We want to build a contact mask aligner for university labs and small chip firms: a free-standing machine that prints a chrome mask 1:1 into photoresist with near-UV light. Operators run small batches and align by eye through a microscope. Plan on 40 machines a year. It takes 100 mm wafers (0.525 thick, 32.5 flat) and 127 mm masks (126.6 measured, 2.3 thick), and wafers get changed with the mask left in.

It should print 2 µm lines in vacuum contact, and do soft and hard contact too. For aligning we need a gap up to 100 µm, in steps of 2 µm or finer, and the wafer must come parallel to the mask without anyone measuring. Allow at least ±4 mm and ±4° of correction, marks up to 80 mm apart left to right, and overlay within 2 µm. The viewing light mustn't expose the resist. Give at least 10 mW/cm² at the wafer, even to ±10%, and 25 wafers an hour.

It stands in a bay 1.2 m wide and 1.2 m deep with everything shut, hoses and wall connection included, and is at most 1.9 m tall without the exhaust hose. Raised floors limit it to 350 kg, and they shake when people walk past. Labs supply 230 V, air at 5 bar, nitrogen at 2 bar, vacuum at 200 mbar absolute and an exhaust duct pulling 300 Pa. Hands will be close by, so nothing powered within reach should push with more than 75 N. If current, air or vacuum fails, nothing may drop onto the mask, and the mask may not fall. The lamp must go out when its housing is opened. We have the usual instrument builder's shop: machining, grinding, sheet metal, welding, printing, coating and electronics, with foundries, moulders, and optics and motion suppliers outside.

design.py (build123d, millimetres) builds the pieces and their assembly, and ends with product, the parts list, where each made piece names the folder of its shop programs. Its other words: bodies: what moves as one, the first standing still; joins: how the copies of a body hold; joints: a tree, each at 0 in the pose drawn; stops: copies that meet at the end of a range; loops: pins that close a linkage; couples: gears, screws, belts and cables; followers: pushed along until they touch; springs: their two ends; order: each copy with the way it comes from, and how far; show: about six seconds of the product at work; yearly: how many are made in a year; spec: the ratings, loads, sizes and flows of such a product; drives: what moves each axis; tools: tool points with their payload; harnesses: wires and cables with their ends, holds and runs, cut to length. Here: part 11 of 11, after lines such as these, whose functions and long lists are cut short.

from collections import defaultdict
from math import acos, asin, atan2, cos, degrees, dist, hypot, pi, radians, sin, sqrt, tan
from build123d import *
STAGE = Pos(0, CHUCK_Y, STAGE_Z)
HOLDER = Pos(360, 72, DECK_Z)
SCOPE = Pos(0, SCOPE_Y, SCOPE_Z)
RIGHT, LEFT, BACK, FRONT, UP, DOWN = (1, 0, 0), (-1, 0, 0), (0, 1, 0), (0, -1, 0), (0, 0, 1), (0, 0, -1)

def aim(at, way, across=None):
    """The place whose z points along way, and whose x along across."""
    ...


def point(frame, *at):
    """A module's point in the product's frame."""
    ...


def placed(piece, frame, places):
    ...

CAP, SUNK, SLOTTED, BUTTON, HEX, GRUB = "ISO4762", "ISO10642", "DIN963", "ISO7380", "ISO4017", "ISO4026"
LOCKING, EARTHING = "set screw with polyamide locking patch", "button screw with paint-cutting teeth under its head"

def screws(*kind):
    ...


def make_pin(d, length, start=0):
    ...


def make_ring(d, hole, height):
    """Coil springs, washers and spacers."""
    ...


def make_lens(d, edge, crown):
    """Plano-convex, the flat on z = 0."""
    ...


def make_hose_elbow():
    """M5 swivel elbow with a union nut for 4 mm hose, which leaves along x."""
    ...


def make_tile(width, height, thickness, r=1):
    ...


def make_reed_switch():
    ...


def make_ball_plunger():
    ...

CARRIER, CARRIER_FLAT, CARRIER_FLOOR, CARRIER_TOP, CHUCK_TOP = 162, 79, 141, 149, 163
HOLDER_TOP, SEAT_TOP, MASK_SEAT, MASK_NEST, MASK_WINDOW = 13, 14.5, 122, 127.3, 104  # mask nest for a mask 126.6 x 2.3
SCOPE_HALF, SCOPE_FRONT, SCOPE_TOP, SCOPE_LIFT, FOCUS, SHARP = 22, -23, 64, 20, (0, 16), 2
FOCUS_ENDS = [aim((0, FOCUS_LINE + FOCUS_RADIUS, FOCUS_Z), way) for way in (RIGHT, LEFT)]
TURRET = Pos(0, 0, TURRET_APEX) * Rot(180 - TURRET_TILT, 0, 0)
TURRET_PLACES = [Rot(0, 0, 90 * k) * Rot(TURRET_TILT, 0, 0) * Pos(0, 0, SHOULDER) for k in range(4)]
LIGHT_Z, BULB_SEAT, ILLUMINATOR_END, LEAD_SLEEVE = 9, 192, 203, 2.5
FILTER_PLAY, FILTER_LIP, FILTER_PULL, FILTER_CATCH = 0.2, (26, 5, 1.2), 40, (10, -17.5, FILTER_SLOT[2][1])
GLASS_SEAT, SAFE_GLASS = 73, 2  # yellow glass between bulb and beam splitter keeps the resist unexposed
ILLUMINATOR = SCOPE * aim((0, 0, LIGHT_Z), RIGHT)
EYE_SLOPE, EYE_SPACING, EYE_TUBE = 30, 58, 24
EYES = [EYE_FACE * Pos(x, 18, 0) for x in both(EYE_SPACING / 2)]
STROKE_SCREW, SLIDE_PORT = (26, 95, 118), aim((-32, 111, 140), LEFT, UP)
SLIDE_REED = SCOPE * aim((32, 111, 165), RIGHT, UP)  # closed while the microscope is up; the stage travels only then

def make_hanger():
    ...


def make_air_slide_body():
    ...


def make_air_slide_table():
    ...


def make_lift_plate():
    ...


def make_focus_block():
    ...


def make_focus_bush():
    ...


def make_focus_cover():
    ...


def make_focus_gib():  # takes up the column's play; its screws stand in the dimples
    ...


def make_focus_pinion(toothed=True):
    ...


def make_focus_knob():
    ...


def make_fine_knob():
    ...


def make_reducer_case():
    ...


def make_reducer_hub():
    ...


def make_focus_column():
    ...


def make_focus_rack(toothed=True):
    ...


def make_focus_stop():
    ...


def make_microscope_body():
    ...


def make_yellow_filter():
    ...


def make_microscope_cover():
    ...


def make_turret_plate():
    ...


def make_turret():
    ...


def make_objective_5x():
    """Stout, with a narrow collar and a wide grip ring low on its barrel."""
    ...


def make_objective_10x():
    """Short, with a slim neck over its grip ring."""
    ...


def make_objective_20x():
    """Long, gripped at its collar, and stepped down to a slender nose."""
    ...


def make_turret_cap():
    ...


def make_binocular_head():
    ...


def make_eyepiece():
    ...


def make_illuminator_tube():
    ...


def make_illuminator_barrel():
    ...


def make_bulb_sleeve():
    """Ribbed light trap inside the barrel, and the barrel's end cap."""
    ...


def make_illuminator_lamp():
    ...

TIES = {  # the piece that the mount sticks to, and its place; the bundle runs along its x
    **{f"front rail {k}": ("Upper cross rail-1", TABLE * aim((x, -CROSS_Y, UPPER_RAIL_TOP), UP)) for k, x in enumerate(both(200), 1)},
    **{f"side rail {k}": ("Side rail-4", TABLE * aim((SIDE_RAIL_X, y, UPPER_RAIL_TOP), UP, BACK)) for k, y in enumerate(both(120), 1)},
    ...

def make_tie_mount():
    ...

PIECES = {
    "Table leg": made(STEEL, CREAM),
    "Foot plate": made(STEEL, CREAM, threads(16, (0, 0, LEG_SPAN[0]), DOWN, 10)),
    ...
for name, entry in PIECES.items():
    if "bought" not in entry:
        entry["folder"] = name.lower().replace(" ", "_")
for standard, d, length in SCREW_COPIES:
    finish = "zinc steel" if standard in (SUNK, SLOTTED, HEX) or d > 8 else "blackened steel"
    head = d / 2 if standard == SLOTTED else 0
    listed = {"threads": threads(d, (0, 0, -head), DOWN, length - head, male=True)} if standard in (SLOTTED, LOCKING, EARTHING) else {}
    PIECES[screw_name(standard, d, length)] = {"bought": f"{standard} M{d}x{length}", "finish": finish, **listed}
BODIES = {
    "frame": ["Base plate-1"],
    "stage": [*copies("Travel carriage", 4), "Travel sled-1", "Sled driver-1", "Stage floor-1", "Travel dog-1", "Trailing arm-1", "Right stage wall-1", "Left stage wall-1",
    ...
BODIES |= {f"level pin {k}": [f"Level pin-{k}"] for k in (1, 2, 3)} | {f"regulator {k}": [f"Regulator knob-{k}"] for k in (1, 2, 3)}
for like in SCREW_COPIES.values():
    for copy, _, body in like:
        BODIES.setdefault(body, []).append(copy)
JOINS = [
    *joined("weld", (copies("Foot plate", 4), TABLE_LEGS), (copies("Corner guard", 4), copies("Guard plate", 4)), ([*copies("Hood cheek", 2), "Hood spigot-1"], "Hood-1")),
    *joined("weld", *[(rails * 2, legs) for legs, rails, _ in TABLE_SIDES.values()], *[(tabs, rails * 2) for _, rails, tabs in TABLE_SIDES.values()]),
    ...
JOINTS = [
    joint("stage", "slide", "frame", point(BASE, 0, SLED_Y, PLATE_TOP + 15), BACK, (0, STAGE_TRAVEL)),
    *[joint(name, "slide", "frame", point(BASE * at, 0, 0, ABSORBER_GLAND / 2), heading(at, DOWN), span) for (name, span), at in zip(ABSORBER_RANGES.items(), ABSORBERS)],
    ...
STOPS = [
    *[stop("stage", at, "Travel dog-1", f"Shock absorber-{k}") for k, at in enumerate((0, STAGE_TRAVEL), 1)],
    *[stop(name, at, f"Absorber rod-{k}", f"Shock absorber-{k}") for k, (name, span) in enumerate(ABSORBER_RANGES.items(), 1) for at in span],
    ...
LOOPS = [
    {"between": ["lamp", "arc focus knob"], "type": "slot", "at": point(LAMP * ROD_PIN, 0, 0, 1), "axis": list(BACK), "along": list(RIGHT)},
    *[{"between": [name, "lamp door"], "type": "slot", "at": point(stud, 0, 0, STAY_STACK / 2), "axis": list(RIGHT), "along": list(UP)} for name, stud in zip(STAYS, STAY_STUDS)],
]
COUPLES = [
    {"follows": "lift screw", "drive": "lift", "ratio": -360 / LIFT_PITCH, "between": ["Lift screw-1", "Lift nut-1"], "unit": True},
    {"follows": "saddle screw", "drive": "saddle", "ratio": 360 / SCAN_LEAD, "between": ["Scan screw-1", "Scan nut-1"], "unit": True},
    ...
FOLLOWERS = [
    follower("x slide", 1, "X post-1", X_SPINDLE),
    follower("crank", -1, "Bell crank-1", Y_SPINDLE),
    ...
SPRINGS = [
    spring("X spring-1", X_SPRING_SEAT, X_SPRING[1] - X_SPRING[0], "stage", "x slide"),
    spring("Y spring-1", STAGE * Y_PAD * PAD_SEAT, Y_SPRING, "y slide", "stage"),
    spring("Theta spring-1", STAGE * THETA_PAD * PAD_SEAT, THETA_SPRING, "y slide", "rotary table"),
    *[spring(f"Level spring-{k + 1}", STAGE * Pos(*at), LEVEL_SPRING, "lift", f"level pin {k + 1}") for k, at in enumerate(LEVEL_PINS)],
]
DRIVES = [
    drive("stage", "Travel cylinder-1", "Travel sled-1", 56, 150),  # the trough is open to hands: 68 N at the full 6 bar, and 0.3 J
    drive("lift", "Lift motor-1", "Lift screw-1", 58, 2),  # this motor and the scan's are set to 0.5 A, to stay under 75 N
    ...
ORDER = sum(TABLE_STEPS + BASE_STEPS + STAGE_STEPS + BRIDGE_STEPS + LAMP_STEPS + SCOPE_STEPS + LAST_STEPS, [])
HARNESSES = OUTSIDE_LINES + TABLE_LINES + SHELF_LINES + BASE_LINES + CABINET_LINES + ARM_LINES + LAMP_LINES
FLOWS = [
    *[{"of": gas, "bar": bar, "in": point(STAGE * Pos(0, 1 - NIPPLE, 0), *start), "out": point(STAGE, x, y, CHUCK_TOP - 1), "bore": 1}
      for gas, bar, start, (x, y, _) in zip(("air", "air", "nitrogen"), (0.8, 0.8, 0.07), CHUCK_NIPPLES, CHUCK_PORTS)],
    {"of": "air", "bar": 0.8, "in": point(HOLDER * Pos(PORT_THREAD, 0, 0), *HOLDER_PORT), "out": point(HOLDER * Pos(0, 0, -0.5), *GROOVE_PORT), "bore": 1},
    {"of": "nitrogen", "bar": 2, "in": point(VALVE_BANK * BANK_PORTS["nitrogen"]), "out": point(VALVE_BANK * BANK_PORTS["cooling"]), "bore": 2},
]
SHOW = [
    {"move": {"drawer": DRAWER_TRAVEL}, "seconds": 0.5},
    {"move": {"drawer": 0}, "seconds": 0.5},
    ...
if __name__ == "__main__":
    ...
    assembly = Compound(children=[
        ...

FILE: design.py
        SCOPE * make_hanger(),  # Hanger-1
        SCOPE * make_air_slide_body(),  # Air slide body-1
        SCOPE * SLIDE_PORT * make_hose_elbow(),  # Cylinder elbow
        SLIDE_REED * make_reed_switch(),  # Reed switch
        SCOPE * make_air_slide_table(),  # Air slide table-1
        SCOPE * make_lift_plate(),  # Lift plate-1
        SCOPE * make_focus_block(),  # Focus block-1
        *placed(make_focus_bush(), SCOPE, [end * Pos(0, 0, SCOPE_HALF - 12) for end in FOCUS_ENDS]),  # Focus bush
        *placed(make_ring(12, 6.4, 0.5), SCOPE, [end * Pos(0, 0, SCOPE_HALF) for end in FOCUS_ENDS]),  # Friction washer
        SCOPE * make_focus_cover(),  # Focus cover-1
        SCOPE * make_focus_gib(),  # Focus gib-1
        SCOPE * FOCUS_ENDS[0] * make_focus_pinion(),  # Focus pinion-1
        SCOPE * FOCUS_ENDS[0] * make_focus_knob(),  # Focus knob-1
        SCOPE * FOCUS_ENDS[1] * make_reducer_case(),  # Reducer case-1
        SCOPE * FOCUS_ENDS[1] * make_reducer_hub(),  # Reducer hub-1
        SCOPE * FOCUS_ENDS[1] * make_fine_knob(),  # Fine knob-1
        SCOPE * make_focus_column(),  # Focus column-1
        SCOPE * make_focus_rack(),  # Focus rack-1
        SCOPE * make_focus_stop(),  # Focus stop-1
        SCOPE * make_microscope_body(),  # Microscope body-1
        SCOPE * Pos(0, 0, LIGHT_Z - 7) * make_tile(14, 14, 14, 0),  # Beam splitter-1
        SCOPE * make_yellow_filter(),  # Yellow filter-1
        SCOPE * aim(FILTER_CATCH, DOWN) * make_ball_plunger(),  # Ball plunger
        SCOPE * make_microscope_cover(),  # Microscope cover-1
        SCOPE * TURRET * make_turret_plate(),  # Turret plate-1
        SCOPE * TURRET * make_turret(),  # Turret-1
        SCOPE * TURRET * TURRET_PLACES[0] * make_objective_5x(),  # Objective 5x-1
        SCOPE * TURRET * TURRET_PLACES[3] * make_objective_10x(),  # Objective 10x-1
        SCOPE * TURRET * TURRET_PLACES[2] * make_objective_20x(),  # Objective 20x-1
        SCOPE * TURRET * TURRET_PLACES[1] * make_turret_cap(),  # Turret cap-1
        SCOPE * make_binocular_head(),  # Binocular head-1
        *placed(make_eyepiece(), SCOPE, [eye * Pos(0, 0, EYE_TUBE) for eye in EYES]),  # Eyepiece
        ILLUMINATOR * make_illuminator_tube(),  # Illuminator tube-1
        ILLUMINATOR * Pos(0, 0, GLASS_SEAT) * make_pin(24, SAFE_GLASS),  # Illuminator filter-1
        ILLUMINATOR * Pos(0, 0, GLASS_SEAT + SAFE_GLASS) * make_lens(24, 2, 3),  # Collector lens-1
        ILLUMINATOR * make_illuminator_barrel(),  # Illuminator barrel-1
        ILLUMINATOR * make_bulb_sleeve(),  # Bulb sleeve-1
        ILLUMINATOR * make_illuminator_lamp(),  # Illuminator lamp-1
        *placed(make_tie_mount(), Pos(), [place for _, place in TIES.values()]),  # Tie mount
        *screws(SUNK, 3, 10),  # Countersunk screw M3x10
        *screws(SUNK, 3, 16),  # Countersunk screw M3x16
        *screws(SUNK, 3, 30),  # Countersunk screw M3x30
        *screws(SUNK, 4, 16),  # Countersunk screw M4x16
        *screws(SUNK, 5, 20),  # Countersunk screw M5x20
        *screws(SLOTTED, 3, 12),  # Slotted screw M3x12
        *screws(HEX, 8, 55),  # Hexagon bolt M8x55
        *screws(LOCKING, 3, 5),  # Locking set screw M3x5
        *screws(GRUB, 4, 10),  # Set screw M4x10
        *screws(CAP, 2, 6),  # Cap screw M2x6
        *screws(CAP, 3, 6),  # Cap screw M3x6
        *screws(CAP, 3, 10),  # Cap screw M3x10
        *screws(CAP, 3, 12),  # Cap screw M3x12
        *screws(CAP, 3, 16),  # Cap screw M3x16
        *screws(CAP, 4, 16),  # Cap screw M4x16
        *screws(CAP, 4, 30),  # Cap screw M4x30
        *screws(CAP, 5, 16),  # Cap screw M5x16
        *screws(CAP, 5, 30),  # Cap screw M5x30
        *screws(CAP, 5, 55),  # Cap screw M5x55
        *screws(CAP, 6, 25),  # Cap screw M6x25
        *screws(CAP, 8, 100),  # Cap screw M8x100
        *screws(BUTTON, 3, 10),  # Button screw M3x10
        *screws(BUTTON, 4, 12),  # Button screw M4x12
        *screws(BUTTON, 4, 25),  # Button screw M4x25
        *screws(BUTTON, 5, 8),  # Button screw M5x8
        *screws(BUTTON, 10, 12),  # Button screw M10x12
        *screws(EARTHING, 4, 8),  # Earthing screw M4x8
    ])

product = {
    "name": "Contact mask aligner",
    "yearly": 40,
    "pieces": PIECES,
    "bodies": BODIES,
    "joins": JOINS,
    "joints": JOINTS,
    "stops": STOPS,
    "loops": LOOPS,
    "couples": COUPLES,
    "followers": FOLLOWERS,
    "springs": SPRINGS,
    "drives": DRIVES,
    "tools": [{"on": "Chuck plate-1", "at": point(STAGE, 0, 0, CHUCK_TOP), "payload_kg": 0.2}],
    "harnesses": HARNESSES,
    "order": ORDER,
    "show": SHOW,
    "spec": {
        "grams": 315000,  # an estimate, with the table and the units on its shelf
        "volts": 230,
        "watts": 900,
        "wafer": 100,
        "bar": 5,
        "mbar": 200,
        "flows": FLOWS,
        "mates": [["Chuck plate-1", "wafer chuck 100", point(STAGE, 0, 0, CHUCK_TOP), list(UP)], ["Mask holder-1", "mask nest 126.6", point(HOLDER, 0, 0, SEAT_TOP), list(UP)]],
    },
}
